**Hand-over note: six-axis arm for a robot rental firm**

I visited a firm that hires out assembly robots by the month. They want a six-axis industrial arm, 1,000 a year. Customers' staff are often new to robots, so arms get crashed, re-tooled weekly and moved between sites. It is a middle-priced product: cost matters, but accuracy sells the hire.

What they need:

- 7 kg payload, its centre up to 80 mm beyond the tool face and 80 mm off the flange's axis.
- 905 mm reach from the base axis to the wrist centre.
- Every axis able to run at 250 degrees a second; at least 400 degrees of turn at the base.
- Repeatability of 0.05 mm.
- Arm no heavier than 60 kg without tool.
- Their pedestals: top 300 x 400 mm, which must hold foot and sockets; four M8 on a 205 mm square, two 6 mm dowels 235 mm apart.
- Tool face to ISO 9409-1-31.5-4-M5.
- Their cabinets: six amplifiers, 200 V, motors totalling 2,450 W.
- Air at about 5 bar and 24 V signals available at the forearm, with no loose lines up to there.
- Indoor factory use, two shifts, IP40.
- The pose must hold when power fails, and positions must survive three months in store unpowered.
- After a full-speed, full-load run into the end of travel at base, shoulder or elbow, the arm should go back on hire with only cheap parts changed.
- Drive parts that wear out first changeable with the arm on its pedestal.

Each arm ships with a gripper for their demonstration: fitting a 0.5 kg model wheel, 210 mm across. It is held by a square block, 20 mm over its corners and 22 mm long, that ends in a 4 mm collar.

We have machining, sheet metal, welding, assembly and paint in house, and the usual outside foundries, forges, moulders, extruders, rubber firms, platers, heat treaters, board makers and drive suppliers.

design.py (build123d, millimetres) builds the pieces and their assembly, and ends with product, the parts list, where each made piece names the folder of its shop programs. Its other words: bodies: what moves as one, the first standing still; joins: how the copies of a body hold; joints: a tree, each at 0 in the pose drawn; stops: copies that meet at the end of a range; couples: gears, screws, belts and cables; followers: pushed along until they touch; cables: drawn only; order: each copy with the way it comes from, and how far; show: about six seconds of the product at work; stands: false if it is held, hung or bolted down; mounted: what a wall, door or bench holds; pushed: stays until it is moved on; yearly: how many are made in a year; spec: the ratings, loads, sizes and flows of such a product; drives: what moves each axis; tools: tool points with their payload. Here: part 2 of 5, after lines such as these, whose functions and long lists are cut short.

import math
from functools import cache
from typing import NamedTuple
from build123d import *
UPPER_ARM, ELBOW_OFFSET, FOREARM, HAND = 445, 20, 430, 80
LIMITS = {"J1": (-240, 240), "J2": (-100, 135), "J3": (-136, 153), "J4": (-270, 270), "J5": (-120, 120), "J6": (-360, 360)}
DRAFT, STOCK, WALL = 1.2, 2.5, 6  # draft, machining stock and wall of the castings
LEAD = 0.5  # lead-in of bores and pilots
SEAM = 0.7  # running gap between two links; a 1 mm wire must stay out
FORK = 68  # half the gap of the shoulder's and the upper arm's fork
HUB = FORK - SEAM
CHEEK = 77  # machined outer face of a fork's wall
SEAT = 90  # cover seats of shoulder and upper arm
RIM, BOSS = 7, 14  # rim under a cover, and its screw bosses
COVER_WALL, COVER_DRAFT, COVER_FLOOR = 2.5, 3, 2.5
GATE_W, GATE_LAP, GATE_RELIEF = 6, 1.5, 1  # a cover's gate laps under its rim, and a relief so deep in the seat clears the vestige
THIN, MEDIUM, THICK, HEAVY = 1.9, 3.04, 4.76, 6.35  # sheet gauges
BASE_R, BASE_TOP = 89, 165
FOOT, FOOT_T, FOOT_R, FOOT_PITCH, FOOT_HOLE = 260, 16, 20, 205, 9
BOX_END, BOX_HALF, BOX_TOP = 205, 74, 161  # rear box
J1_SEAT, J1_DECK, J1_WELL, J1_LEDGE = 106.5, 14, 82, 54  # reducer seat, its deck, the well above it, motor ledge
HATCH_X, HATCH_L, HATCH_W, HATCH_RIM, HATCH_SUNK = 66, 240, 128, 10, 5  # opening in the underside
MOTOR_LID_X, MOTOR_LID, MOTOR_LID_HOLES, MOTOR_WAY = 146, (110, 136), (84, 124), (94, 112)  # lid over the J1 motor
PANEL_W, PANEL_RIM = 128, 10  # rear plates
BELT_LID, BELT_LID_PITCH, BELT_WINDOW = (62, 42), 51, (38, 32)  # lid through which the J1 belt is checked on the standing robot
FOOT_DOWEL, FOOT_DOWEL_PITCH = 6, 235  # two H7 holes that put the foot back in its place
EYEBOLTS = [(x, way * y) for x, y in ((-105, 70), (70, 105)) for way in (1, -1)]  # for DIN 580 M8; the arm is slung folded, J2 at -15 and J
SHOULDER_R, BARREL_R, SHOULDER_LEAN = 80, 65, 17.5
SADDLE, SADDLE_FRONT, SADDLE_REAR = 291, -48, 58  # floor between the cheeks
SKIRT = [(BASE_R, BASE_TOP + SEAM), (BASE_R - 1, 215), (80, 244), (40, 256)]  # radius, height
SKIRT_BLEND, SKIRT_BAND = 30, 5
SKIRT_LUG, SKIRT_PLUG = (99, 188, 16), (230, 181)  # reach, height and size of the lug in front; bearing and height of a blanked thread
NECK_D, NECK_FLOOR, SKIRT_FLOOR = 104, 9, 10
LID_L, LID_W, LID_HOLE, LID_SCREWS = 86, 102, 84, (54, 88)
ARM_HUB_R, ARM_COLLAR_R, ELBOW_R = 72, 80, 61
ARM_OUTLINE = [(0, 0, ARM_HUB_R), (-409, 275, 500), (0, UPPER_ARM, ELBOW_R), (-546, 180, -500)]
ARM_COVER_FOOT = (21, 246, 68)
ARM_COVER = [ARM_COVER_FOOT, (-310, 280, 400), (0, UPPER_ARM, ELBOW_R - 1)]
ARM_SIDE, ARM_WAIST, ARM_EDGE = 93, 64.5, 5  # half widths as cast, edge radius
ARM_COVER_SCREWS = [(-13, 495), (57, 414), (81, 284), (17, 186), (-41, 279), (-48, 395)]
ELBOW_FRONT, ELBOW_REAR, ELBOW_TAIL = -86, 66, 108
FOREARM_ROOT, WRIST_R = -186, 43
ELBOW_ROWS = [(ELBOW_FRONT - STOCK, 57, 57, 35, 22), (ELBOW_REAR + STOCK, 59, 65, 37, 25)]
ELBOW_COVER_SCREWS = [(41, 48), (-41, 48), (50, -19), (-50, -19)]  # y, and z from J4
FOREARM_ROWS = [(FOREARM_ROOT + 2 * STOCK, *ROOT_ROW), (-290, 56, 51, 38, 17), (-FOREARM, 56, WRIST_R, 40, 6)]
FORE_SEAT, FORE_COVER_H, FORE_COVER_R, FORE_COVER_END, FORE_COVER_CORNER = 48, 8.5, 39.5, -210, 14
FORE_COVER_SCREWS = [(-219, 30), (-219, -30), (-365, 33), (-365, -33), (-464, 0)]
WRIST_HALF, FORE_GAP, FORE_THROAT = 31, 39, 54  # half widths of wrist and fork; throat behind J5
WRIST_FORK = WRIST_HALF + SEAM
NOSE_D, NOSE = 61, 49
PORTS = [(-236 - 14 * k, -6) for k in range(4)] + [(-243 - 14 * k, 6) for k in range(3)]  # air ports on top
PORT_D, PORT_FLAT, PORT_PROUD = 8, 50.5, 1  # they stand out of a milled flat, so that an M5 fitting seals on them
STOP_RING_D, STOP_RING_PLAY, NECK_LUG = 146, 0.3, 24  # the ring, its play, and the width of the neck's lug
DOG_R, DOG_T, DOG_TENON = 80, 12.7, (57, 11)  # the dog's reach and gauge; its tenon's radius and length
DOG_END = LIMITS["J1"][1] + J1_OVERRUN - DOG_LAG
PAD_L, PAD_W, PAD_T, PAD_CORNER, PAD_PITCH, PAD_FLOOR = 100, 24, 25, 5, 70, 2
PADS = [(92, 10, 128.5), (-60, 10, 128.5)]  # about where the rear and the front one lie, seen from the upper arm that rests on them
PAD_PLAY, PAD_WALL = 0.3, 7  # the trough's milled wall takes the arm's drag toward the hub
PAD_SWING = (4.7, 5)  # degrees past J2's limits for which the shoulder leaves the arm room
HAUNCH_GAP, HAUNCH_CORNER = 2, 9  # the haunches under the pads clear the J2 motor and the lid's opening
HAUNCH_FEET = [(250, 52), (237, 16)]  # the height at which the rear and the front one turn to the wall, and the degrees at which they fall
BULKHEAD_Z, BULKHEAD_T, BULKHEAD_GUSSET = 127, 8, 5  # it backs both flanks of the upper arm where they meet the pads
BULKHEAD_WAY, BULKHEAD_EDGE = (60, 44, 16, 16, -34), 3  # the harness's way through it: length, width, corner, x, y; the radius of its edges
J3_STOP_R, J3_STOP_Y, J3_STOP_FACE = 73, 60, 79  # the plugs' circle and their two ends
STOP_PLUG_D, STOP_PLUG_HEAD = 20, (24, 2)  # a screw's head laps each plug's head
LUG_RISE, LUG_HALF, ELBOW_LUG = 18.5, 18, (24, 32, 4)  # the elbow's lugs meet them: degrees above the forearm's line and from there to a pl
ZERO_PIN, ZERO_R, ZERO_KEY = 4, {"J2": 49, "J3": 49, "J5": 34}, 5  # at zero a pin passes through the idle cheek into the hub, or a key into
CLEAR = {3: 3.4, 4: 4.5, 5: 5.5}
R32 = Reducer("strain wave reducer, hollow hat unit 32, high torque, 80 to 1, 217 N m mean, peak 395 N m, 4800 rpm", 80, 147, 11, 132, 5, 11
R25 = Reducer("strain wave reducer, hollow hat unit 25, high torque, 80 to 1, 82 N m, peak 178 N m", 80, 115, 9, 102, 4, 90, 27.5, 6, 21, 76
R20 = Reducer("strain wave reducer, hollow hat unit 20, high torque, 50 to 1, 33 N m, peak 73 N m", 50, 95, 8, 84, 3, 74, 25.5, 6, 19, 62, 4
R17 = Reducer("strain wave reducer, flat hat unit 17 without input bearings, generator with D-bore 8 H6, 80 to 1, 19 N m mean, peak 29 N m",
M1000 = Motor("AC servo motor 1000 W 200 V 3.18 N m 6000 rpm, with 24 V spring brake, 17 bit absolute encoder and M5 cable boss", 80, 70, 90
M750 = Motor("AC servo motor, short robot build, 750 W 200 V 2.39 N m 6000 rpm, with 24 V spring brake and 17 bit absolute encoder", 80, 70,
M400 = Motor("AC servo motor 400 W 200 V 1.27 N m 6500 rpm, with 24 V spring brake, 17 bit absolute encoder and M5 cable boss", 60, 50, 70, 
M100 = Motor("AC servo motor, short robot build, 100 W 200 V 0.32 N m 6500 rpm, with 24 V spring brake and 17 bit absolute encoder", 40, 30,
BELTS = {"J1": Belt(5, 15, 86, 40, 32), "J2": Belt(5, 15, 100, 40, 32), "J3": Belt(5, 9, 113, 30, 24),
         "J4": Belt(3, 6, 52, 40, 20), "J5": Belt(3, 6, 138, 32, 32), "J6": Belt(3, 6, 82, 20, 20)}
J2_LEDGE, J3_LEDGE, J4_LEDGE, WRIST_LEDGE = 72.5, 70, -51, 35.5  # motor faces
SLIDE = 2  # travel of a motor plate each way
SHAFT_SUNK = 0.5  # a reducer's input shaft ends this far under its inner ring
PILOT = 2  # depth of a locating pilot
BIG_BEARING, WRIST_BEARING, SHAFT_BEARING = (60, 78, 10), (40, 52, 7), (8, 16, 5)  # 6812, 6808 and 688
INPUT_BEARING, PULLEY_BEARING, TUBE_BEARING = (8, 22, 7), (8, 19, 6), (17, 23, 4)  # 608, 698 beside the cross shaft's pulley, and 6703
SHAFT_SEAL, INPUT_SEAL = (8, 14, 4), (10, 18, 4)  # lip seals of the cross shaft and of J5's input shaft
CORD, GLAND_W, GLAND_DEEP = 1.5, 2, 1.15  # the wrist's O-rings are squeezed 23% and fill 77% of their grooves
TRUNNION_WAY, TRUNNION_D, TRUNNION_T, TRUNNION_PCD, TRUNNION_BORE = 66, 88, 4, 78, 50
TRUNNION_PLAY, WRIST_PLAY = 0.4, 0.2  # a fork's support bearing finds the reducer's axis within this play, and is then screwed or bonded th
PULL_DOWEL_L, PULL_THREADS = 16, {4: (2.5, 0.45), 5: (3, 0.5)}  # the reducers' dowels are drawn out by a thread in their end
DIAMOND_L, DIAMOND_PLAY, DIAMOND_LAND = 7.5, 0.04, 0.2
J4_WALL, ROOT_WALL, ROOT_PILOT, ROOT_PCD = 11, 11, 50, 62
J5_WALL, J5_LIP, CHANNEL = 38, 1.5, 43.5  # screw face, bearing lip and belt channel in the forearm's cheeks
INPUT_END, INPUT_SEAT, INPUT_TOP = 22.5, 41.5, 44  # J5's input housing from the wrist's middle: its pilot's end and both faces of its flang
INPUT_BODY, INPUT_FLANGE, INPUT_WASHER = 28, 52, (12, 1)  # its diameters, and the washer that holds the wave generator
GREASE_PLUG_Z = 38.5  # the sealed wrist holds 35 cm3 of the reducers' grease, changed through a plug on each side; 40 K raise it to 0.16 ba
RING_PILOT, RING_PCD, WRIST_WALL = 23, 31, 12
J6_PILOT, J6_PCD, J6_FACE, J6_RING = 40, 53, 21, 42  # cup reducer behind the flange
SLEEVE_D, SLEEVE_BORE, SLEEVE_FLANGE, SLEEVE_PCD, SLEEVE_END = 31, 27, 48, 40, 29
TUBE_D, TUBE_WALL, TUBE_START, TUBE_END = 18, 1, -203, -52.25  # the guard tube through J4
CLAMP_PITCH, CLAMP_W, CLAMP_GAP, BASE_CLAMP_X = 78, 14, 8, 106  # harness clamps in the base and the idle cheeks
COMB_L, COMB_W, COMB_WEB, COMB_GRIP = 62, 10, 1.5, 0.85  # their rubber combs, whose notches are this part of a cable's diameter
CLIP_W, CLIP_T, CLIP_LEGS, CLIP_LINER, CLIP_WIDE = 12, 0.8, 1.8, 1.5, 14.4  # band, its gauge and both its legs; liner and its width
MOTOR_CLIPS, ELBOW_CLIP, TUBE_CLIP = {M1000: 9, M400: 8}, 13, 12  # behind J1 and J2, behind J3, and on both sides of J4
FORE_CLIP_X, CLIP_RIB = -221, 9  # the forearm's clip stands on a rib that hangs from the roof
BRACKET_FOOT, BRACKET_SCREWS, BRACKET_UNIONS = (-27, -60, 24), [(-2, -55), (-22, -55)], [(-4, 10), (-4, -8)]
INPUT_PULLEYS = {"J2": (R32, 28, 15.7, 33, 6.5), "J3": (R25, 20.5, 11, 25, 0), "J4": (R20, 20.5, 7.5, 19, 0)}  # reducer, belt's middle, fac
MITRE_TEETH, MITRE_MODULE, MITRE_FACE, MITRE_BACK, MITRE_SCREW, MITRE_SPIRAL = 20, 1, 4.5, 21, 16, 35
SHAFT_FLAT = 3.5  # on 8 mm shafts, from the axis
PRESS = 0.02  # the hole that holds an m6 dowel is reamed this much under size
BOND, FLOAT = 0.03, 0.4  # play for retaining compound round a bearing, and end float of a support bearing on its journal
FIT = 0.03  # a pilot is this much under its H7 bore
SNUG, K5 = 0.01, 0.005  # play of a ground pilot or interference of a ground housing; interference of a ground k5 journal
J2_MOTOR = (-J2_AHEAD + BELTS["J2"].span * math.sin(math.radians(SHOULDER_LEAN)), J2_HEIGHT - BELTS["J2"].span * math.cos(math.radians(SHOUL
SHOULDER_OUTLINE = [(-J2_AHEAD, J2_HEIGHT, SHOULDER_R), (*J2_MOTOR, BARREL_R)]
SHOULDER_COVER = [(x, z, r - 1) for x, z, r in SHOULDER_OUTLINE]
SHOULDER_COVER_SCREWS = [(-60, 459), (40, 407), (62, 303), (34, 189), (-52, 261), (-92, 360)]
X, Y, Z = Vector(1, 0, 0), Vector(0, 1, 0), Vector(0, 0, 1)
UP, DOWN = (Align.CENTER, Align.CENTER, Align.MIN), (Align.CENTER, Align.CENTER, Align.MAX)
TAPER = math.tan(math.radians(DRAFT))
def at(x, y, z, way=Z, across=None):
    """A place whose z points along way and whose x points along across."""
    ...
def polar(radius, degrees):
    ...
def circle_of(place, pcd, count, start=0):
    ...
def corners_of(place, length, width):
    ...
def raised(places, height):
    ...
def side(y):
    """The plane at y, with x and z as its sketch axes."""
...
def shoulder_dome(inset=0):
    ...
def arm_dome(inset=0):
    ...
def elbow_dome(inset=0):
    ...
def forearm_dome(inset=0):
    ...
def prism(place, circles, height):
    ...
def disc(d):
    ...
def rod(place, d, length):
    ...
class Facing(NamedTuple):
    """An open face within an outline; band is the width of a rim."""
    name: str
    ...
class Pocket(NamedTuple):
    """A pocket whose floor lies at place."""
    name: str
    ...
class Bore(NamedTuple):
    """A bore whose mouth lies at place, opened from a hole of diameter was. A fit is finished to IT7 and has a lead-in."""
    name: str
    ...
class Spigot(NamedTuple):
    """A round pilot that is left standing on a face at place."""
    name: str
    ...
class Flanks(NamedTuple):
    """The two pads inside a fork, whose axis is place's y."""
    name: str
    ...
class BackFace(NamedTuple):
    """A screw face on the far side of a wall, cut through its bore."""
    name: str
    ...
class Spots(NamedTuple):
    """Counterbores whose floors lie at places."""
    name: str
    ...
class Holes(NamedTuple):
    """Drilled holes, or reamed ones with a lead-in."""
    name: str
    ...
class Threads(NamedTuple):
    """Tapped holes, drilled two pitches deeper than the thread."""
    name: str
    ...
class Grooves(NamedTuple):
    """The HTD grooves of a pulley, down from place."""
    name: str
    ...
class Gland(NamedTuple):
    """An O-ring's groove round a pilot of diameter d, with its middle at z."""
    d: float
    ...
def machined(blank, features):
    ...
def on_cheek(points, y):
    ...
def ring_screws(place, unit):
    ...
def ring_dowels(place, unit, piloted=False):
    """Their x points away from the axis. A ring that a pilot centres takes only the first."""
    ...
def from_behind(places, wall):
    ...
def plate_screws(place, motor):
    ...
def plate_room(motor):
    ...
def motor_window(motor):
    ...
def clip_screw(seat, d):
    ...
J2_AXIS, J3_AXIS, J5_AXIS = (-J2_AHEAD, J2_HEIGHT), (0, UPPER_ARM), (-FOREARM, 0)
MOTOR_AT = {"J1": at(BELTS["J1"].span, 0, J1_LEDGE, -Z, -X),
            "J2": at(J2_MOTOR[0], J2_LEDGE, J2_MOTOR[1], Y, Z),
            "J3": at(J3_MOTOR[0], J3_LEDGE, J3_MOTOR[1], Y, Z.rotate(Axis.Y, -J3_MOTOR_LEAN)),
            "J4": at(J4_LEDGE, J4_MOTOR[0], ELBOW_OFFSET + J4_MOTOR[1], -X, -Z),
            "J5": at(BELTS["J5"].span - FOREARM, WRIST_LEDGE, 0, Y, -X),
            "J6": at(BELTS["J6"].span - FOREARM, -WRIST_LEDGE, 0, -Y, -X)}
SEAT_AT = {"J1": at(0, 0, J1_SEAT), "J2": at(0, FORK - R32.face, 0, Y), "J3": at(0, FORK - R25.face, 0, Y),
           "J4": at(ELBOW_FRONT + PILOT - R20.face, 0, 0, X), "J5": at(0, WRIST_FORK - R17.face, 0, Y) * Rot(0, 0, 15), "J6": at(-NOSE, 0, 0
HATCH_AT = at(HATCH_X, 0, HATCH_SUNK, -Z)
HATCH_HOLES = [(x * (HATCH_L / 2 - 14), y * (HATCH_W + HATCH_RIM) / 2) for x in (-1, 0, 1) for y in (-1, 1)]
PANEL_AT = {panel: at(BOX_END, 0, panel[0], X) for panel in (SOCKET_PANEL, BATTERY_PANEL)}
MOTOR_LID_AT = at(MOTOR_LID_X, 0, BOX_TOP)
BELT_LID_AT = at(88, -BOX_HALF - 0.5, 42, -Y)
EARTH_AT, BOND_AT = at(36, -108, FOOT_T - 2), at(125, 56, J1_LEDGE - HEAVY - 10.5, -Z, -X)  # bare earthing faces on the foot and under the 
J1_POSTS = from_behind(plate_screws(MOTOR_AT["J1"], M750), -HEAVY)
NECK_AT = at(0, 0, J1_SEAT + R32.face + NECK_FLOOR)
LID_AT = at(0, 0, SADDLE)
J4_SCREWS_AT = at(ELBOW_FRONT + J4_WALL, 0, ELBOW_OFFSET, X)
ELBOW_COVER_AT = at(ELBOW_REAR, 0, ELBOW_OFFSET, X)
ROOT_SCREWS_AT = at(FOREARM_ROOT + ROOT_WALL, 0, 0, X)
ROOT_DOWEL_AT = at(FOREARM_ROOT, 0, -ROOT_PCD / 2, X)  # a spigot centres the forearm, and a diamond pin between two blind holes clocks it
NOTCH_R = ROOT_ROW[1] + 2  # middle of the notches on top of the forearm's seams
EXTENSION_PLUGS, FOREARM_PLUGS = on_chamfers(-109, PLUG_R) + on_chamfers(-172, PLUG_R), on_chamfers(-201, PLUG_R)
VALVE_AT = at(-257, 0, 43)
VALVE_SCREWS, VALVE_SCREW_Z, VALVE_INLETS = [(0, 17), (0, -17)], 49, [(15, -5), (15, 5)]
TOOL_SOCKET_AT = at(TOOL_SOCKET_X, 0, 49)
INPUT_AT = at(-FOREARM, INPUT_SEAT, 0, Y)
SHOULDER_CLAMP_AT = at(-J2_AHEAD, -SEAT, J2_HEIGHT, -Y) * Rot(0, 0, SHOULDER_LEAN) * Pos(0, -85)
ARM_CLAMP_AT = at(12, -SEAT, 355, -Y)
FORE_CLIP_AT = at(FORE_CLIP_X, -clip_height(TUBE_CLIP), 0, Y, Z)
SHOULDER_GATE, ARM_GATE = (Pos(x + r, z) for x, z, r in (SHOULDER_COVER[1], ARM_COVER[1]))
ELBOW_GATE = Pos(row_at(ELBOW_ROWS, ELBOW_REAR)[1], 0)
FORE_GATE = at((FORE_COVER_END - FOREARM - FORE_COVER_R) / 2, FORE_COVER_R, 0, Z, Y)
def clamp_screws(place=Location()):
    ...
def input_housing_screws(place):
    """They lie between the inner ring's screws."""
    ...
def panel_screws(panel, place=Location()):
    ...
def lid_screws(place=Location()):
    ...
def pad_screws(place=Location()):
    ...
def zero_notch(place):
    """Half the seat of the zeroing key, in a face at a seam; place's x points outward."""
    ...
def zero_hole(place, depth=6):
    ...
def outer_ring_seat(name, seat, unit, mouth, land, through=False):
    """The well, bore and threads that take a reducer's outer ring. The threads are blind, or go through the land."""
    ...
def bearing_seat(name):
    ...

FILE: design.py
def fork_cuts(name, axis, unit, pad_d):
    """A fork: the reducer's inner ring is screwed to one cheek, and the trunnion to the other."""
    (drive,), (idle,) = on_cheek([axis], CHEEK), on_cheek([axis], -CHEEK)
    wall, zero = CHEEK - FORK + STOCK, idle * Pos(-ZERO_R[name], 0, -STOCK)
    return [Flanks(f"{name} fork", at(axis[0], 0, axis[1]), FORK, pad_d),
            Bore(f"{name} screw face", drive * Pos(0, 0, 3), unit.ring_pcd + 20, 3, unit.shaft - 2),
            Bore(f"{name} pulley way", drive, unit.shaft + 4, wall, unit.shaft - 2),
            Holes(f"{name} inner ring", ring_screws(drive, unit), CLEAR[unit.ring_m], wall),
            Holes(f"{name} dowels", ring_dowels(drive, unit), unit.dowel - PRESS, wall, reamed=True),
            Bore(f"{name} trunnion face", idle * Pos(0, 0, 3), TRUNNION_D + 1, 3, TRUNNION_WAY - 6),
            Bore(f"{name} trunnion way", idle, TRUNNION_WAY, wall, TRUNNION_WAY - 6),
            Spots("zero pin", [zero], ZERO_PIN + 3), zero_hole(zero, wall - 3),
            Threads(f"{name} trunnion", circle_of(idle, TRUNNION_PCD, 6), 4, wall + 1.5)]


def fork_pads(axis, unit, pad_d):
    """The thick rings in a fork's cheeks, and the holes that are cored through them."""
    pads, holes = [], []
    for way, outer, hole in ((1, unit.ring_pcd + 16, unit.shaft - 1), (-1, TRUNNION_D, TRUNNION_WAY - 5)):
        place, = on_cheek([axis], way * (FORK - 2))
        top = CHEEK + STOCK - FORK + 2
        pads.append(turned([(hole / 2, 0), (pad_d / 2 - 3, 0), (pad_d / 2 + 2, 6), (outer / 2, 8), (outer / 2 - 1, top), (hole / 2, top)], place))
        holes.append(rod(place, hole, top))
    return pads, holes


def gate_relief(gate):
    """It lets a cover's rim lie flat on its seat."""
    return Pocket("gate relief", gate * Pos(0, 0, -GATE_RELIEF), oblong(6, GATE_W + 4, 2.5, x=2.5 - GATE_LAP), GATE_RELIEF)


def cover_cuts(circles, screws, clamp, gate):
    mirrored = [(x, -z, r) for x, z, r in reversed(circles)]
    return [Facing("cover seat", at(0, -SEAT, 0, -Y), circles), Facing("cover seat", at(0, SEAT, 0, Y), mirrored),
            Pocket("harness bed", clamp * Pos(0, 0, -CLAMP_GAP), oblong(COMB_L + 1, COMB_W + 12, 5), CLAMP_GAP), Threads("harness clamp", clamp_screws(clamp), 4, 7),
            *(Threads("cover", on_cheek(screws, y), 4, 9) for y in (SEAT, -SEAT)),
            *(gate_relief(at(gate.position.X, way * SEAT, gate.position.Y, Y * way)) for way in (1, -1))]


def cover_prints(circles, floor):
    return [Pos(0, way * floor, 0) * (block if way < 0 else block.mirror(Plane.XZ))
            for block in [drafted(Plane.XZ.location, circles, SEAT + 25 - floor, RIM)] for way in (1, -1)]


def cover_bosses(screws, clamp):
    """Bosses for the covers' and the clamp's screws, and the bed that the harness is clamped on."""
    root = FORK + 4
    bed = clamp * Pos(0, 0, root - SEAT)
    places = on_cheek(screws, root) + on_cheek(screws, -root) + clamp_screws(bed)
    return [stub(place, BOSS - 1, SEAT + STOCK - root) for place in places] + [drafted(bed, oblong(CLAMP_PITCH, COMB_W, 2), SEAT - CLAMP_GAP + 2 - root)]


def ledge_cuts(name, motor, stock=2 * STOCK):
    place = MOTOR_AT[name]
    return [Pocket(f"{name} motor ledge", place, plate_room(motor), stock, 16), Threads(f"{name} motor plate", plate_screws(place, motor), 4, 12.5)]


# ================================================================ base
def base_prints():
    return [drafted(at(HATCH_X, 0, FOOT_T + 4, -Z), oblong(HATCH_L - 1, HATCH_W - 1, 12), FOOT_T + 30, draft=1),
            stub(Pos(0, 0, J1_SEAT + STOCK), 2 * J1_WELL - 1, BASE_TOP - J1_SEAT + 25, 1)]


def column_lug():
    """It stands behind the front rib, and the dog lies flat on either flank."""
    apex, (run, rise) = DOG_T / 2 / math.sin(math.radians(DOG_END)), polar(BASE_R, DOG_END)
    with BuildPart() as lug:
        with BuildSketch(Plane.XY.offset(J1_SEAT)):
            Polygon((-apex, 0), (run - apex, rise), (run - apex, -rise), align=None)
            Circle(R32.od / 2 - 1.5, mode=Mode.SUBTRACT)
        extrude(amount=BASE_TOP - 3 - J1_SEAT)
    return lug.part


@cache
def base_core():
    near = BELTS["J1"].span - M750.square / 2 - SLIDE - 3
    far = BOX_END - 8
    with BuildPart() as core:
        with Locations((0, 0, FOOT_T)):
            Cylinder(BASE_R - WALL, J1_SEAT - J1_DECK - FOOT_T, align=UP)
        fillet(core.edges().filter_by(GeomType.CIRCLE), 5)
        with BuildPart() as box:
            add(prism(Pos((near + far) / 2, 0, FOOT_T - 2), oblong(far - near, 2 * (BOX_HALF - WALL), 8), BOX_TOP - FOOT_T - 3))
            fillet(creases(box.part), 3)
        add(prism(Pos(near - 10, 0, FOOT_T + 1), oblong(50, HATCH_W + 4, 8), J1_SEAT - J1_DECK - FOOT_T - 3))
        add([prism(Pos(BELTS["J1"].span, way * (M750.square / 2 + 20), J1_LEDGE - HEAVY - 12), oblong(40, 40, 5), 9) for way in (1, -1)], mode=Mode.SUBTRACT)
        add([rod(place, 12, 4 + STOCK) for place in raised(J1_POSTS, -4)], mode=Mode.SUBTRACT)
        add(prism(at(near - 16, 0, J1_SEAT + 26, X), oblong(92, 46, 4), 20) & rod(Location(), 2 * BASE_R + 16, BOX_TOP))
        add([rod(Pos(0, 0, J1_SEAT - 30), R32.body - 2 * STOCK, 40), *base_prints()])
        add(column_lug(), mode=Mode.SUBTRACT)
    return core.part


def base_cuts():
    feet = corners_of(Pos(0, 0, FOOT_T - 2), FOOT_PITCH, FOOT_PITCH)
    under = oblong(BOX_END + FOOT / 2 + 10, FOOT + 4, FOOT_R, x=(BOX_END - FOOT / 2) / 2 + 2)
    cuts = [Facing("foot", at(0, 0, 0, -Z), under, stock=6),
            Pocket("bottom plate recess", HATCH_AT, oblong(HATCH_L + 2 * HATCH_RIM + 1, HATCH_W + 2 * HATCH_RIM + 1, 12), HATCH_SUNK, 16),
            Threads("bottom plate", [HATCH_AT * Pos(*p) for p in HATCH_HOLES], 4, 8),
            Threads("J1 motor plate", from_behind(J1_POSTS, 12), 4, 16.5), Spots("J1 motor posts", J1_POSTS, 13),
            Pocket("motor way", MOTOR_LID_AT * Pos(0, 0, -WALL - 1), oblong(*MOTOR_WAY, 10), WALL + 1),
            Threads("motor lid", corners_of(MOTOR_LID_AT, *MOTOR_LID_HOLES), 4, 8),
            Spots("earthing face", [EARTH_AT], 18), Threads("earth screw", from_behind([EARTH_AT], EARTH_AT.position.Z), 5, FOOT_T + 2),
            Pocket("earth lead", BOND_AT, oblong(26, 12, 5.5, x=-7), 1.5), Threads("earth lead", [BOND_AT], 4, 9.5),
            Spots("eyebolt seats", [Pos(*p, FOOT_T - 2) for p in EYEBOLTS], 21), Threads("eyebolts", [at(*p, 0, -Z) for p in EYEBOLTS], 8, FOOT_T + 3),
            Holes("foot dowels", circle_of(at(0, 0, 0, -Z), FOOT_DOWEL_PITCH, 2, 90), FOOT_DOWEL, FOOT_T + 1, reamed=True),
            Pocket("belt lid seat", BELT_LID_AT, oblong(*(size + 1 for size in BELT_LID), 8), 3), Pocket("belt window", BELT_LID_AT * Pos(0, 0, -10), oblong(*BELT_WINDOW, 8), 10),
            Threads("belt lid", circle_of(BELT_LID_AT, BELT_LID_PITCH, 2), 4, 7),
            Facing("column", at(0, 0, BASE_TOP), disc(2 * BASE_R), 20), zero_notch(at(0, -BASE_R - 1, BASE_TOP, Z, -Y)),
            Bore("stop lug", at(0, 0, BASE_TOP), R32.od + 1, BASE_TOP - J1_SEAT - 3, R32.od - 3), *outer_ring_seat("J1", SEAT_AT["J1"], R32, 3, J1_DECK + 1, through=True),
            Spots("foot bolt seats", feet, 18), Holes("foot bolts", corners_of(at(0, 0, 0, -Z), FOOT_PITCH, FOOT_PITCH), FOOT_HOLE, FOOT_T + 0.5),
            Facing("rear wall", at(BOX_END, 0, BOX_TOP / 2, X), oblong(2 * BOX_HALF + 6, BOX_TOP + 4, 2), stock=6)]
    for panel, place in PANEL_AT.items():
        cuts += [Pocket("window", place * Pos(0, 0, -9), oblong(PANEL_W - 2 * PANEL_RIM, panel[1] - 2 * PANEL_RIM, 5), 9),
                 Threads("rear plate", panel_screws(panel, place), 4, 9.5)]
    return cuts


def make_base():
    return machined(base_skin() - base_core(), base_cuts())


# ================================================================ shoulder
SHOULDER_PAD, ARM_PAD = 104, 88  # machined pads inside the forks
SKIRT_PLUG_AT = Rot(0, 0, SKIRT_PLUG[0]) * at(BASE_R - 0.3, 0, SKIRT_PLUG[1], X + Z * TAPER)
SKIRT_THREAD = Threads("skirt", [SKIRT_PLUG_AT], 4, 7)


def shoulder_prints():
    return cover_prints(SHOULDER_COVER, FORK + 2 + WALL)


def pad_haunches():
    """The beams inside the barrel that carry J2's pads from cheek to cheek."""
    rear, front, roof = J2_MOTOR[0] + M1000.square / 2 + HAUNCH_GAP, -LID_HOLE / 2 - HAUNCH_GAP, SADDLE - WALL
    tops = [[(rear - HAUNCH_CORNER - WALL, SADDLE), (rear, roof - HAUNCH_CORNER, 3)], [(front, SADDLE)]]
    haunches = []
    for x, top, (z, fall) in zip((rear, front), tops, HAUNCH_FEET):
        far = math.copysign(BASE_R, x)
        corners = [*top, (x, z), (far, z - abs(far - x) * math.tan(math.radians(fall))), (far, SADDLE)]
        haunches.append(across(rounded(corners), -SEAT, J2_LEDGE - 9))
    return haunches


@cache
def shoulder_core():
    (r0, z0), (r1, z1), (r2, z2), _ = SKIRT
    neck, floor = NECK_D / 2 - WALL, NECK_AT.position.Z + STOCK
    pads, holes = fork_pads(J2_AXIS, R32, SHOULDER_PAD)
    with BuildPart() as core:
        add(slab(SHOULDER_OUTLINE, FORK + 2, WALL))
        add(turned([(0, floor), (neck, floor, 3), (neck, z0 + SKIRT_FLOOR, 6), (r0 - WALL, z0 + SKIRT_FLOOR, 4), (r1 - WALL, z1, 20), (r2 - WALL, z2 - 8, 8), (0, z2 - 8)]))
        split(bisect_by=side(J2_LEDGE - 9), keep=Keep.TOP)
        split(bisect_by=side(-FORK), keep=Keep.BOTTOM)
        add(rod(at(J2_MOTOR[0], 4 - FORK, J2_MOTOR[1], -Y), 2 * BARREL_R - 22, 16))  # cable way to the idle cheek
        add(prism(MOTOR_AT["J2"] * Pos(0, 0, -12), motor_window(M750), 20))
        add([shoulder_gap(WALL), *pad_haunches()], mode=Mode.SUBTRACT)
        add(shoulder_prints())
        add([shoulder_gap(), rod(LID_AT * Pos(0, 0, -12), LID_HOLE, 14), *holes])
        add(pads + cover_bosses(SHOULDER_COVER_SCREWS, SHOULDER_CLAMP_AT), mode=Mode.SUBTRACT)
        add([pad_trough(seat) for seat in PAD_SEATS])
        for limit, swing in zip(LIMITS["J2"], PAD_SWING):  # room for the arm on a squeezed pad
            add(arm_past(limit, swing) * arm_body())
    return core.part


def shoulder_cuts():
    end = at(0, 0, J1_SEAT + R32.face - PILOT, -Z)
    floor, skirt = end * Pos(0, 0, -PILOT), BASE_TOP + SEAM
    pad_room = oblong(PAD_W + 2 * (PAD_PLAY + PAD_CORNER), PAD_L + 2 * PAD_PLAY, PAD_CORNER, x=PAD_CORNER)
    return [*cover_cuts(SHOULDER_OUTLINE, SHOULDER_COVER_SCREWS, SHOULDER_CLAMP_AT, SHOULDER_GATE), *fork_cuts("J2", J2_AXIS, R32, SHOULDER_PAD), *ledge_cuts("J2", M750),
            Facing("neck", end, disc(NECK_D + 4), stock=6),
            Spigot("neck", at(0, 0, NECK_STEP, -Z), NECK_D, NECK_STEP - end.position.Z, STOP_RING_D + 12),
            Spigot("skirt", at(0, 0, skirt, -Z), STOP_RING_D, skirt - NECK_STEP, 2 * BASE_R + 4),
            Spigot("band", at(0, 0, skirt + SKIRT_BAND, -Z), 2 * (BASE_R - SEAM), SKIRT_BAND, 2 * BASE_R + 38), zero_notch(at(0, -BASE_R - 1, skirt, -Z, -Y)),
            Bore("J1 pilot", end, R32.ring, PILOT, fit=True),
            Bore("sleeve seat", floor, SLEEVE_D, NECK_FLOOR + 3, fit=True),
            Holes("J1 inner ring", ring_screws(floor, R32), CLEAR[R32.ring_m], NECK_FLOOR + 3),
            Holes("J1 diamond pin", from_behind(ring_dowels(NECK_AT, R32, piloted=True), NECK_FLOOR), R32.dowel - PRESS, NECK_FLOOR + 3, reamed=True),
            Threads("sleeve", circle_of(floor, SLEEVE_PCD, 2), 3, NECK_FLOOR + 4),
            Spots("J1 screw faces", ring_screws(NECK_AT, R32), 11), Spots("sleeve face", [NECK_AT], SLEEVE_FLANGE + 2),
            Threads("saddle lid", lid_screws(LID_AT), 4, 9), SKIRT_THREAD,
            *(cut for seat in PAD_SEATS for cut in (Pocket("pad seat", seat, pad_room, PAD_WALL + STOCK), Threads("stop pad", pad_screws(seat), 4, 9)))]


def make_shoulder():
    return machined(shoulder_skin() - shoulder_core(), shoulder_cuts())


# ================================================================ upper arm
ARM_BRACKET = Threads("bracket", circle_of(ARM_BRACKET_AT, 40, 2), 4, 8)
STOP_PLUGS_AT = [on_fork(way * J3_STOP_FACE, bearing) for way in (1, -1) for bearing in J3_STOPS]
STOP_SCREWS_AT = [on_fork(way * J3_STOP_FACE, J3_BLOCK + turn * (J3_BLOCK_HALF - 12.3)) for way in (1, -1) for turn in (1, -1)]


def hub_rings(seat, unit, land):
    """The metal round a reducer's seat and round the bearing across from it."""
    return [rod(seat * Pos(0, 0, -land), unit.od + 5, 70), rod(at(0, 15 - HUB, 0, -Y), BIG_BEARING[1] + 18, 30)]


def hub_prints(seat, unit):
    return [stub(seat * Pos(0, 0, STOCK), unit.od - 6, unit.face + 22, 1), stub(at(0, 18 - HUB, 0, -Y), BIG_BEARING[1] - 11, 45, 1)]


def stop_block(way):
    """The block that backs J3's plugs inside a cheek, and the rib across the cheek that carries it."""
    inner, root, r = J3_STOP_Y - 2, FORK + 4, STOP_PLUG_D / 2
    return [sector(on_fork(way * inner, J3_BLOCK, 0), J3_STOP_R - r, J3_STOP_R + r, J3_BLOCK_HALF - 4.5, root - inner),
            drafted(on_fork(way * root, J3_BLOCK, J3_STOP_R - 3), oblong(32, 190, 4), J3_STOP_FACE + 1.5 - root)]

def bulkhead():
    """The wall across the arm behind J2's stops, with a gusset on each flank and a rounded way for the harness."""
    rear, front = (outline(ARM_OUTLINE, WALL / 2).closest_points(Vertex(x, BULKHEAD_Z, 0))[0].X for x, _, _ in PADS)
    half, root = BULKHEAD_T / 2, BULKHEAD_T / 2 + BULKHEAD_GUSSET
    upper = [(rear, root, 0), (rear - BULKHEAD_GUSSET, half, WALL), (front + BULKHEAD_GUSSET, half, WALL), (front, root, 0)]
    with BuildPart() as wall:
        add(across(rounded([(x, BULKHEAD_Z + way * z, r) for way in (1, -1) for x, z, r in upper[::way]]), -ARM_SIDE, ARM_SIDE))
        add(prism(Pos(0, 0, BULKHEAD_Z - half), oblong(*BULKHEAD_WAY), BULKHEAD_T), mode=Mode.SUBTRACT)
        fillet(wall.edges(Select.LAST).filter_by(Plane.XY), BULKHEAD_EDGE)
    return wall.part


def upper_arm_prints():
    return cover_prints(ARM_COVER, FORK + 2 + WALL) + hub_prints(SEAT_AT["J2"], R32)


@cache
def upper_arm_core():
    pads, holes = fork_pads(J3_AXIS, R25, ARM_PAD)
    motor = MOTOR_AT["J3"]
    with BuildPart() as core:
        add(arm_body(WALL))
        add([arm_gap(WALL), bulkhead(), *hub_rings(SEAT_AT["J2"], R32, 15)], mode=Mode.SUBTRACT)
        add([prism(motor * Pos(0, way * (M400.square / 2 + 32), -9), oblong(44, 60, 5), 9 + STOCK) for way in (1, -1)], mode=Mode.SUBTRACT)
        add([rod(place, 9, 10) for place in raised(ARM_BRACKET.places, -12)], mode=Mode.SUBTRACT)  # a boss behind each thread
        add([*upper_arm_prints(), rod(SEAT_AT["J2"] * Pos(0, 0, -18), R32.body - 2 * STOCK, 24)])
        add([arm_gap(), *holes])
        add(pads + cover_bosses(ARM_COVER_SCREWS, ARM_CLAMP_AT), mode=Mode.SUBTRACT)
        add(stop_block(1) + stop_block(-1), mode=Mode.SUBTRACT)
    return core.part


def upper_arm_cuts():
    (x, z, r), (head, sunk) = ARM_COVER_FOOT, STOP_PLUG_HEAD
    return [*cover_cuts([(x, z, r + 22), (0, UPPER_ARM, ELBOW_R + 6)], ARM_COVER_SCREWS, ARM_CLAMP_AT, ARM_GATE),
            *(Facing("hub", place, disc(2 * ARM_COLLAR_R), 50) for y in (HUB, -HUB) for place in on_cheek([(0, 0)], y)),
            *outer_ring_seat("J2", SEAT_AT["J2"], R32, R32.face - SEAM, 16), *bearing_seat("J2"),
            *fork_cuts("J3", J3_AXIS, R25, ARM_PAD), *ledge_cuts("J3", M400, SEAT - J3_LEDGE), ARM_BRACKET, zero_hole(at(-ZERO_R["J2"], -HUB, 0, -Y)),
            Flanks("J3 stop blocks", Pos(on_fork(0, J3_BLOCK).position), J3_STOP_Y, 40),
            *(Pocket("stop face", on_fork(way * J3_STOP_FACE, J3_BLOCK, J3_STOP_R - 3), oblong(27, 70, 13), 3) for way in (1, -1)),
            *(Bore("stop plug head", place, head + 0.4, sunk) for place in STOP_PLUGS_AT), Threads("stop plugs", STOP_SCREWS_AT, 5, 7.5),
            *(Bore("stop plug", place, STOP_PLUG_D, J3_STOP_FACE - J3_STOP_Y + 1, fit=True) for place in raised(STOP_PLUGS_AT, -sunk))]


def make_upper_arm():
    return machined(upper_arm_skin() - upper_arm_core(), upper_arm_cuts())


# ================================================================ elbow
def elbow_room():
    rows = [row_at(ELBOW_ROWS, ELBOW_FRONT + J4_WALL + STOCK), ELBOW_ROWS[1], (ELBOW_REAR + 30, *ELBOW_ROWS[1][1:])]
    return beam(rows, WALL - 1, ELBOW_OFFSET)


def elbow_prints():
    return [elbow_room(), *hub_prints(SEAT_AT["J3"], R25)]


@cache
def elbow_core():
    posts = plate_screws(MOTOR_AT["J4"] * Pos(0, 0, MEDIUM - STOCK), M100)
    with BuildPart() as core:
        add([elbow_room(), rod(at(0, 10 - HUB, 0, Y, Z), 2 * (ELBOW_R - WALL + 1), 100)])
        add(hub_rings(SEAT_AT["J3"], R25, 12), mode=Mode.SUBTRACT)
        add([rod(place, 12, 30) for place in posts], mode=Mode.SUBTRACT)
        add([rod(ELBOW_COVER_AT * Pos(y, z, -15), BOSS - 1, 15 + STOCK) for y, z in ELBOW_COVER_SCREWS + BRACKET_SCREWS], mode=Mode.SUBTRACT)
        add([*hub_prints(SEAT_AT["J3"], R25), rod(SEAT_AT["J3"] * Pos(0, 0, -15), R25.body - 2 * STOCK, 21)])
    return core.part


def elbow_cuts():
    front = at(ELBOW_FRONT, 0, ELBOW_OFFSET, -X)
    floor = front * Pos(0, 0, -PILOT)
    posts = plate_screws(MOTOR_AT["J4"] * Pos(0, 0, MEDIUM), M100)
    post_l = J4_LEDGE - MEDIUM - ELBOW_FRONT
    return [*(Facing("hub", place, disc(2 * ELBOW_R), 32) for y in (HUB, -HUB) for place in on_cheek([(0, 0)], y)),
            *outer_ring_seat("J3", SEAT_AT["J3"], R25, R25.face - SEAM, 13), *bearing_seat("J3"),
            *(Facing("lug", on_lug(y, radius=J3_STOP_R - 4), disc(40)) for y in (HUB, -HUB)), zero_hole(at(0, -HUB, -ZERO_R["J3"], -Y)),
            *(Bore("buffer seat", on_lug(y, turn), STOP_PLUG_D, HUB - J3_STOP_Y + 1) for y in (HUB, -HUB) for turn in (LUG_HALF, -LUG_HALF)),
            Facing("front", front, oblong(118, 118, 25)), zero_notch(at(ELBOW_FRONT, 0, ELBOW_OFFSET + NOTCH_R, -X, Z)),
            Bore("J4 pilot", front, R20.ring, PILOT, fit=True),
            Bore("J4 pulley way", floor, R20.shaft + 3, J4_WALL + 1),
            BackFace("J4 screw face", front * Pos(0, 0, -J4_WALL), R20.ring_pcd + 10),
            Holes("J4 inner ring", ring_screws(floor, R20), CLEAR[R20.ring_m], J4_WALL),
            Holes("J4 diamond pin", from_behind(ring_dowels(J4_SCREWS_AT, R20, piloted=True), J4_WALL - PILOT), R20.dowel - PRESS, J4_WALL, reamed=True),
            Holes("J4 motor posts", raised(posts, post_l), CLEAR[4], post_l - 12),
            Threads("J4 motor plate", raised(posts, 12), 4, 16.5),
            Facing("cover seat", ELBOW_COVER_AT, oblong(122, 134, 25), 30), gate_relief(ELBOW_COVER_AT * ELBOW_GATE),
            Spots("J4 motor posts", from_behind(posts, 0), 13),
            Threads("cover and bracket", [ELBOW_COVER_AT * Pos(*p) for p in ELBOW_COVER_SCREWS + BRACKET_SCREWS], 4, 9),
            Pocket("bracket seat", ELBOW_BRACKET_AT, oblong(58, 28, 11), 3),
            Threads("bracket", circle_of(ELBOW_BRACKET_AT * Pos(0, 6), 28, 2), 4, 7)]


def make_elbow():
    return machined(elbow_skin() - elbow_core(), elbow_cuts())


# ================================================================ forearm extension
def extension_prints():
    return [rod(at(FOREARM_ROOT - 25, 0, 0, X, Z), ROOT_PILOT - 2 * STOCK, 50), rod(at(ELBOW_FRONT - 40, 0, 0, X, Z), R20.body - 2 * STOCK, 65)]


@cache
def extension_core():
    with BuildPart() as core:
        add(rod(ROOT_SCREWS_AT * Pos(0, 0, STOCK), 98, 57))
        fillet(creases(core.part), 4)
        add([rod(SEAT_AT["J4"] * Pos(0, 0, STOCK), R20.od - 4, R20.face - STOCK - 0.5), *extension_prints()])
    return core.part


def extension_cuts():
    front, screws = at(FOREARM_ROOT, 0, 0, -X), circle_of(ROOT_SCREWS_AT, ROOT_PCD, 6)
    return [Facing("rear", at(ELBOW_FRONT - SEAM, 0, 0, X), oblong(114, 114, 25), 35),
            *outer_ring_seat("J4", SEAT_AT["J4"], R20, R20.face - PILOT - SEAM, 13),
            Spots("forearm screw faces", screws, 10),
            Facing("front", front, oblong(114, 114, 25)),
            zero_notch(at(ELBOW_FRONT - SEAM, 0, NOTCH_R, X, Z)), zero_notch(at(FOREARM_ROOT, 0, NOTCH_R, -X, Z)),
            Bore("forearm pilot", front, ROOT_PILOT, ROOT_WALL + 3, ROOT_PILOT - 2 * STOCK, fit=True),
            Holes("forearm screws", circle_of(front, ROOT_PCD, 6), CLEAR[5], ROOT_WALL + 1), Holes("diamond pin", from_behind([ROOT_DOWEL_AT], 0), 5, DIAMOND_L + 0.5, reamed=True),
            Spots("bracket threads", EXTENSION_PLUGS, 10), Threads("bracket", EXTENSION_PLUGS, 4, 7)]


def make_extension():
    return machined(extension_skin() - extension_core(), extension_cuts())


# ================================================================ forearm
FORE_WINDOW = oblong(152, 68, 10, x=-292)
ROOT_BACK = FOREARM_ROOT - 12


def forearm_prints():
    return [slab(FORE_WINDOW, 80)]


@cache
def forearm_core():
    rows = [row_at(FOREARM_ROWS, -226), FOREARM_ROWS[1], row_at(FOREARM_ROWS, -368)]
    with BuildPart() as core:
        add(beam([(x, FORE_SEAT - 1, h, top - 2, 15) for x, _, h, top, _ in rows], WALL - 1))
        add([*forearm_prints(), rod(at(ROOT_BACK, 0, 0, -X), 84, 34)])
        add(forearm_gap(WALL - 1), mode=Mode.SUBTRACT)
        add([prism(MOTOR_AT[axis] * Pos(0, way * (M100.square / 2 + 22), -8), oblong(24, 40, 4), 8 + STOCK) for axis in ("J5", "J6") for way in (1, -1)], mode=Mode.SUBTRACT)
        add([rod(place, 11, 22) for y in (FORE_SEAT - 11, 11 - FORE_SEAT) for place in on_cheek(FORE_COVER_SCREWS[:4], y)], mode=Mode.SUBTRACT)
        add(prism(VALVE_AT * Pos(-12, 0), oblong(96, 46, 6), 10), mode=Mode.SUBTRACT)
        add(prism(FORE_CLIP_AT, oblong(54, CLIP_W + 2, 4, x=23), -CLIP_RIB), mode=Mode.SUBTRACT)
        add(forearm_gap())
        pad = [(0, 0), (WRIST_R - 4, 0), (WRIST_R - 1, 3), (WRIST_R - 1, 12), (0, 12)]
        add([turned(pad, place) for y in (WRIST_FORK - 2, 2 - WRIST_FORK) for place in on_cheek([J5_AXIS], y)], mode=Mode.SUBTRACT)
    return core.part


def forearm_cuts():
    root, (drive,), (idle,) = at(FOREARM_ROOT, 0, 0, X), on_cheek([J5_AXIS], CHANNEL), on_cheek([J5_AXIS], -CHANNEL)
    seat_l, wall = FORE_COVER_END + 0.5 + FOREARM + WRIST_R + 4, CHANNEL - WRIST_FORK + STOCK
    ports, screws = [Pos(x, y, PORT_FLAT) for x, y in PORTS], ring_screws(drive * Pos(0, 0, J5_WALL - CHANNEL), R17)
    valve = [Pos(VALVE_AT.position.X + x, y, VALVE_SCREW_Z) for x, y in VALVE_SCREWS]
    cuts = []
    for way, axis in ((1, "J5"), (-1, "J6")):
        cuts += [Pocket("cover seat", at(FORE_COVER_END + 0.5 - seat_l / 2, way * FORE_SEAT, 0, Y * way), oblong(seat_l, 90, FORE_COVER_CORNER + 2), 8.5),
                 Pocket("belt channel", at(32 - FOREARM, way * CHANNEL, 0, Y * way), oblong(88, 40, 10), FORE_SEAT - CHANNEL), gate_relief(at(0, way * FORE_SEAT, 0, Y * way) * FORE_GATE),
                 Threads("cover", on_cheek(FORE_COVER_SCREWS, way * FORE_SEAT), 3, 6.5), *ledge_cuts(axis, M100, FORE_SEAT - WRIST_LEDGE)]
    return [*cuts, Flanks("J5 fork", at(-FOREARM, 0, 0), WRIST_FORK, 2 * WRIST_R - 2),
            Bore("J5 screw face", drive * Pos(0, 0, FORE_SEAT - CHANNEL), R17.ring, FORE_SEAT - INPUT_SEAT),
            Bore("J5 input way", drive, INPUT_BODY + 1, wall), Threads("J5 input housing", input_housing_screws(INPUT_AT), 3, 6.5),
            Spots("J5 screw heads", screws, 6.5), Holes("J5 inner ring", screws, CLEAR[R17.ring_m], J5_WALL - WRIST_FORK + STOCK),
            Holes("J5 dowels", ring_dowels(INPUT_AT, R17), R17.dowel - PRESS, INPUT_SEAT - WRIST_FORK + STOCK, reamed=True),
            zero_hole(at(-FOREARM, -FORE_SEAT, -ZERO_R["J5"], -Y), FORE_SEAT - WRIST_FORK + 1),
            Bore("J5 bearing way", idle * Pos(0, 0, FORE_SEAT - CHANNEL), WRIST_BEARING[1] + 2, FORE_SEAT - CHANNEL),
            Bore("J5 bearing lip", idle, WRIST_BEARING[1] - 3, wall),
            Bore("J5 bearing seat", idle, WRIST_BEARING[1] + WRIST_PLAY, CHANNEL - WRIST_FORK - J5_LIP, WRIST_BEARING[1] - 3, fit=True),
            Facing("root", root * Pos(0, 0, 3), oblong(114, 114, 25), stock=3),
            Spigot("root pilot", root, ROOT_PILOT - 0.03, 3, 136),
            Bore("tube seat", root * Pos(0, 0, 3), TUBE_BEARING[0] + 2 * BOND, FOREARM_ROOT + 4 - ROOT_BACK, fit=True), zero_notch(at(FOREARM_ROOT, 0, NOTCH_R, X, Z)),
            Threads("root", circle_of(root, ROOT_PCD, 6), 5, 14), Holes("diamond pin", [ROOT_DOWEL_AT], 5 - PRESS, PULL_DOWEL_L - DIAMOND_L, reamed=True),
            Pocket("port flat", Pos(VALVE_AT.position.X, 0, PORT_FLAT), oblong(58, 26, 7.5), 4), Holes("air ports", ports, PORT_D + 0.5, 9),
            Spots("valve screws", valve, 6.5), Holes("valve screws", valve, CLEAR[3], 7),
            Spots("tool socket", [TOOL_SOCKET_AT], 25), Threads("tool socket", [TOOL_SOCKET_AT], 16, 9, 1.5),
            Threads("clip", from_behind([clip_screw(FORE_CLIP_AT, TUBE_CLIP)], CLIP_RIB), 5, CLIP_RIB + 2),
            Spots("bracket threads", FOREARM_PLUGS, 10), Threads("bracket", FOREARM_PLUGS, 4, 7)]


def make_forearm():
    return machined(forearm_skin() - forearm_core(), forearm_cuts())


# ================================================================ wrist housing
GREASE_PLUGS = [at(0, 0, way * GREASE_PLUG_Z, Z * way) for way in (1, -1)]
GAUGE_AT = at(12.5 - NOSE, 0, NOSE_D / 2 - 1.5)  # J6 is zeroed by a gauge from this hole to the flange's dowel hole


def wrist_prints():
    return [stub(at(0, WRIST_WALL - WRIST_HALF, 0, Y), R17.body - 7, 2 * WRIST_HALF + 25, 1), rod(at(0, 0, 0, -X, Z), RING_PILOT - 4, NOSE + 22)]


@cache
def wrist_core():
    room, nose = wrist_prints()
    return room.fillet(4, [room.edges().sort_by(Axis.Y)[0]]) + nose


def sealed_seat(name, seat, d, depth, was):
    """A pilot's bore, with a recess for an O-ring round its mouth."""
    return [Bore(f"{name} O-ring", seat, d + 2 * GLAND_W, GLAND_DEEP, was), Bore(f"{name} reducer seat", seat * Pos(0, 0, -GLAND_DEEP), d, depth - GLAND_DEEP, was, fit=True)]


def wrist_cuts():
    idle, nose = at(0, -WRIST_HALF, 0, -Y), SEAT_AT["J6"]
    well, seat, threads = outer_ring_seat("J5", SEAT_AT["J5"], R17, R17.face - SEAM, R17.depth + 5)
    return [*(Facing("side", place, disc(2 * WRIST_R), stock=3) for place in (at(0, WRIST_HALF, 0, Y), idle)),
            well, *sealed_seat("J5", seat.place, seat.d, seat.depth, seat.was), threads,
            Bore("hollow ring seat", idle, RING_PILOT, WRIST_WALL + 1, fit=True),
            Threads("hollow ring", circle_of(idle, RING_PCD, 4, 45), 3, 7),
            Facing("nose", nose, disc(NOSE_D), stock=3),
            Bore("gear way", nose, RING_PILOT + 1, 24, RING_PILOT - 4),
            *sealed_seat("J6", nose, J6_PILOT, 5, RING_PILOT + 1),
            Threads("J6 reducer", circle_of(nose, J6_PCD, 6), 3, 6),
            Spots("grease plugs", GREASE_PLUGS, 13, 6), Threads("grease plugs", GREASE_PLUGS, 8, 12, 1),
            zero_hole(idle * Pos(0, -ZERO_R["J5"])), Spots("gauge", [GAUGE_AT], ZERO_PIN + 3), zero_hole(GAUGE_AT)]


def make_wrist():
    return machined(wrist_skin() - wrist_core(), wrist_cuts())


# ================================================================ covers; the rim lies on z = 0
def scallop(screw, r, floor):
    """A screw's well that is open to the cover's nearest side."""
    outward = Vector(*polar(1, 45 * round(math.degrees(math.atan2(*screw[::-1])) / 45)))
    return drafted(at(*screw, 45, -Z, outward), [(0, 0, r), (20, 0, r + 3)], 45 - floor, draft=2)


def cover_room(shape, screws, m, scalloped=False):
    """The inside of a cover, less its screw bosses. Scallops blend into the wall with half its thickness."""
    r = m + 0.3 + COVER_WALL - 0.4
    room = shape(COVER_WALL).cut(*(scallop(p, r, -1) if scalloped else turned([(0, -1), (r, -1), (r + 1.6, 45), (0, 45)], Pos(*p)) for p in screws))
    return room.fillet(COVER_WALL / 2, [e for e in creases(room) if e.center().Z > 0.1]) if scalloped else room


def cover_outside(shape, screws, m, scalloped=False):
    """The outside of a cover, with its sunk screw seats."""
    hole, seat = CLEAR[m] / 2, m + 0.3
    wells = [scallop(p, seat, COVER_FLOOR) if scalloped else turned([(0, COVER_FLOOR), (seat, COVER_FLOOR), (seat + 1.5, 45), (0, 45)], Pos(*p)) for p in screws]
    return shape().cut(*wells).cut(*(turned([(0, -1), (hole, -1), (hole + 0.1, COVER_FLOOR), (0, COVER_FLOOR)], Pos(*p)) for p in screws))


def moulded_cover(*shell, mirrored=False):
    with BuildPart() as cover:
        add(cover_outside(*shell))
        add(cover_room(*shell), mode=Mode.SUBTRACT)
        if mirrored:
            mirror(about=Plane.XZ, mode=Mode.REPLACE)
    return cover.part


SHOULDER_SHELL, ARM_SHELL = (shoulder_dome, SHOULDER_COVER_SCREWS, 4), (arm_dome, ARM_COVER_SCREWS, 4)
ELBOW_SHELL, FOREARM_SHELL = (elbow_dome, ELBOW_COVER_SCREWS, 4, True), (forearm_dome, FORE_COVER_SCREWS, 3)


def make_shoulder_cable_cover():
    return moulded_cover(*SHOULDER_SHELL)


def make_shoulder_belt_cover():
    return moulded_cover(*SHOULDER_SHELL, mirrored=True)


def make_arm_cable_cover():
    return moulded_cover(*ARM_SHELL)


def make_arm_belt_cover():
    return moulded_cover(*ARM_SHELL, mirrored=True)


def make_elbow_cover():
    return moulded_cover(*ELBOW_SHELL)


def make_forearm_cover():
    return moulded_cover(*FOREARM_SHELL)


# ================================================================ turned pieces: outside and bore are corners (radius, z) from the low end up
def turned_piece(outside, bore, features=()):
    with BuildPart() as piece:
        with BuildSketch(Plane.XZ):
            Polygon(*outside, *(bore or [(0, outside[0][1]), (0, outside[-1][1])])[::-1], align=None)
        revolve(axis=Axis.Z)
    return machined(piece.part, features)


def pilot(d, length, lead=LEAD):
    """A pilot under z = 0 for an H7 bore of diameter d."""
    r = (d - FIT) / 2
    return [(r - lead, -length), (r, lead - length), (r, 0)]


def trunnion_profile():
    journal, reach, r = (BIG_BEARING[0] - FIT) / 2, CHEEK - HUB - FLOAT, TRUNNION_BORE / 2
    end = -reach - FLOAT - BIG_BEARING[2]
    outside = [(journal - LEAD, end), (journal, end + LEAD), (journal, -reach), *pilot(TRUNNION_WAY + FIT - TRUNNION_PLAY, reach), (TRUNNION_D / 2, 0), (TRUNNION_D / 2, TRUNNION_T)]
    return outside, [(r + 2, end), (r, end + 2), (r, TRUNNION_T - 2), (r + 2, TRUNNION_T)]


def trunnion_cuts():
    return [Holes("flange", circle_of(Pos(0, 0, TRUNNION_T), TRUNNION_PCD, 6), CLEAR[4], TRUNNION_T + 0.5)]


def make_trunnion():
    return turned_piece(*trunnion_profile(), trunnion_cuts())


RING_IN, RING_STEP = WRIST_HALF - MITRE_BACK, SEAM + J5_LIP + WRIST_BEARING[2] + FLOAT
RING_TOP, RING_SEAT, RING_SCREW = RING_STEP + 2, 1, 6
RING_GLAND = Gland(RING_PILOT, -3)


def hollow_ring_profile():
    journal, seat, width = (WRIST_BEARING[0] - FIT) / 2, (SHAFT_BEARING[1] + BOND) / 2, SHAFT_BEARING[2]
    large, mouth = (PULLEY_BEARING[1] + BOND) / 2, RING_SEAT + PULLEY_BEARING[2]
    outside = [*pilot(RING_PILOT, RING_IN), (journal - LEAD, 0), (journal, LEAD), (journal, RING_STEP), (journal + 2, RING_STEP), (journal + 2, RING_TOP)]
    bore = [(seat + 0.3, -RING_IN), (seat, 0.3 - RING_IN), (seat, width - RING_IN), (SHAFT_SEAL[1] / 2, width - RING_IN),
            (SHAFT_SEAL[1] / 2, RING_SEAT - LEAD), (SHAFT_SEAL[1] / 2 + 0.3, RING_SEAT), (large, RING_SEAT), (large, mouth), (large + 1, mouth + 1), (large + 1, RING_TOP)]
    return outside, bore


def hollow_ring_cuts():
    screws = circle_of(Pos(0, 0, RING_SCREW), RING_PCD, 4, 45)
    return [Spots("screw heads", screws, 6, RING_TOP - RING_SCREW), Holes("screws", screws, CLEAR[3], RING_SCREW + 0.5)]


def make_hollow_ring():
    return turned_piece(*hollow_ring_profile(), [RING_GLAND, *hollow_ring_cuts()])


CROSS_LOW, CROSS_HIGH = 8 - WRIST_HALF, WRIST_LEDGE + M100.shaft_l - WRIST_HALF
COLLAR = (RING_SEAT + PULLEY_BEARING[2], WRIST_LEDGE + 4 - WRIST_HALF)


def cross_shaft_profile():
    r, (low, high) = (SHAFT_BEARING[0] - BOND) / 2, COLLAR
    return [(r - 0.3, CROSS_LOW), (r, CROSS_LOW + 0.3), (r, low), (r + 1.2, low), (r + 1.2, high), (r, high), (r, CROSS_HIGH - 0.3), (r - 0.3, CROSS_HIGH)], []


def cross_shaft_cuts():
    return [Pocket("flat", at(-SHAFT_FLAT, 0, z, -X), oblong(14, 6, 2.5), 1) for z in (MITRE_SCREW - WRIST_HALF, COLLAR[1] + 3.5)]


def make_cross_shaft():
    return turned_piece(*cross_shaft_profile(), cross_shaft_cuts())


# J5's input housing and its shaft share z = 0 under the housing's flange
INPUT_LOW, INPUT_HIGH = INPUT_END - INPUT_SEAT, INPUT_TOP - INPUT_SEAT
INPUT_SHOULDERS = (INPUT_LOW + SHAFT_BEARING[2], INPUT_HIGH - INPUT_BEARING[2])
INPUT_SEAL_Z, INPUT_GLAND = INPUT_SHOULDERS[0] + 4, Gland(R17.shaft, INPUT_SHOULDERS[0] + 1)
GENERATOR_Z, INPUT_TIP = WRIST_FORK - R17.face - R17.depth - R17.tail - INPUT_SEAT, WRIST_LEDGE + M100.shaft_l - INPUT_SEAT
GENERATOR_THREAD = Threads("wave generator", [at(0, 0, GENERATOR_Z + SHAFT_SUNK, -Z)], R17.shaft_m, 8)


def input_housing_profile():
    """Its pilot centres it in the reducer's inner ring; the cheek only holds its flange."""
    r, step, (low, high) = (R17.shaft - SNUG) / 2, WRIST_FORK + LEAD - INPUT_SEAT, INPUT_SHOULDERS
    small, seal, large = (SHAFT_BEARING[1] - SNUG) / 2, INPUT_SEAL[1] / 2, (INPUT_BEARING[1] - SNUG) / 2
    outside = [(r - LEAD, INPUT_LOW), (r, INPUT_LOW + LEAD), (r, step), (INPUT_BODY / 2, step), (INPUT_BODY / 2, 0), (INPUT_FLANGE / 2, 0), (INPUT_FLANGE / 2, INPUT_HIGH)]
    bore = [(small + 0.3, INPUT_LOW), (small, INPUT_LOW + 0.3), (small, low), (seal - 2, low), (seal - 2, INPUT_SEAL_Z), (seal, INPUT_SEAL_Z),
            (seal, high - 1), (seal + LEAD, high), (large, high), (large, INPUT_HIGH - 0.3), (large + 0.3, INPUT_HIGH)]
    return outside, bore


def input_housing_cuts():
    return [Holes("flange", input_housing_screws(Pos(0, 0, INPUT_HIGH)), CLEAR[3], INPUT_HIGH + 0.5)]


def make_input_housing():
    return turned_piece(*input_housing_profile(), [INPUT_GLAND, *input_housing_cuts()])

def input_shaft_profile():
    """Seats of wave generator and pulley, then the two journals, and between them the seal's land."""
    end, (low, high) = GENERATOR_Z + SHAFT_SUNK, INPUT_SHOULDERS
    seat, journal, land = (R17.bore - SNUG) / 2, (INPUT_BEARING[0] + K5) / 2, INPUT_SEAL[0] / 2
    return [(seat - 0.3, end), (seat, end + 0.3), (seat, INPUT_LOW), (journal, INPUT_LOW + LEAD), (journal, low), (land, low), (land, high - 1), (land - 0.2, high),
            (journal, high), (journal, INPUT_HIGH - LEAD), (seat, INPUT_HIGH), (seat, INPUT_TIP - 0.3), (seat - 0.3, INPUT_TIP)], []


def input_shaft_cuts():
    return [Pocket("flat", at(-SHAFT_FLAT, 0, z, -X), oblong(14, 12, 2.5), 1) for z in (INPUT_LOW - 5.7, INPUT_HIGH + 7)]


def make_input_shaft():
    return turned_piece(*input_shaft_profile(), [GENERATOR_THREAD, *input_shaft_cuts()])


def input_pulley_sizes(axis):
    """Heights of the teeth's two ends and of the screws' seat."""
    _, middle, face, _, recess = INPUT_PULLEYS[axis]
    return middle - face / 2, middle + face / 2, middle + face / 2 - recess


def input_pulley_grooves(axis):
    low, top, _ = input_pulley_sizes(axis)
    return Grooves("HTD grooves", Pos(0, 0, top), BELTS[axis], BELTS[axis].driven, top - low)


def input_pulley_profile(axis):
    unit, _, _, bore, recess = INPUT_PULLEYS[axis]
    low, top, seat = input_pulley_sizes(axis)
    r, tip = unit.shaft / 2 - 0.5, input_pulley_grooves(axis).tip
    well = [(bore / 2, seat), (unit.shaft / 2, seat), (unit.shaft / 2, top)] if recess else [(bore / 2, top - LEAD), (bore / 2 + LEAD, top)]
    if axis == "J4":  # it holds the guard tube's bearing
        ring, floor = (TUBE_BEARING[1] + BOND) / 2, top - TUBE_BEARING[2]
        well = [(bore / 2, floor - 1), (ring - 0.8, floor), (ring, floor), (ring, top - 0.3), (ring + 0.2, top)]
    return [*pilot(unit.bore, PILOT, 0.3), (r, 0), (r, low), (tip, low), (tip, top)], [(bore / 2, -PILOT), *well]


def input_pulley_screws(axis, place=Location()):
    unit = INPUT_PULLEYS[axis][0]
    return circle_of(place * Pos(0, 0, input_pulley_sizes(axis)[2]), unit.shaft_pcd, unit.shaft_n)


def input_pulley_cuts(axis):
    return [input_pulley_grooves(axis), Holes("screws", input_pulley_screws(axis), CLEAR[INPUT_PULLEYS[axis][0].shaft_m], input_pulley_sizes(axis)[2] + 0.3)]


def input_pulley(axis):
    return turned_piece(*input_pulley_profile(axis), input_pulley_cuts(axis))


def make_input_pulley_32():
    return input_pulley("J2")


def make_input_pulley_25():
    return input_pulley("J3")


def make_input_pulley_20():
    return input_pulley("J4")


SLEEVE_T = 4


def cable_sleeve_profile():
    length, r = NECK_AT.position.Z - SLEEVE_END, SLEEVE_BORE / 2
    flared = [(r + 1.3, -length), (r + 0.5, 1 - length), (r, 4 - length), (r, SLEEVE_T - 6), (r + 0.8, SLEEVE_T - 2), (r + 2.8, SLEEVE_T)]
    return [*pilot(SLEEVE_D - 0.07, length, 0.3), (SLEEVE_FLANGE / 2, 0), (SLEEVE_FLANGE / 2, SLEEVE_T)], flared


def cable_sleeve_cuts():
    return [Holes("flange", circle_of(Pos(0, 0, SLEEVE_T), SLEEVE_PCD, 2), CLEAR[3], SLEEVE_T + 0.5)]


def make_cable_sleeve():
    return turned_piece(*cable_sleeve_profile(), cable_sleeve_cuts())


def stop_plug_profile():
    head, thick = STOP_PLUG_HEAD
    return [*pilot(STOP_PLUG_D, J3_STOP_FACE - J3_STOP_Y - thick), (head / 2, 0), (head / 2, thick)], []


def make_stop_plug():
    return turned_piece(*stop_plug_profile())


TUBE_L = TUBE_END - TUBE_START
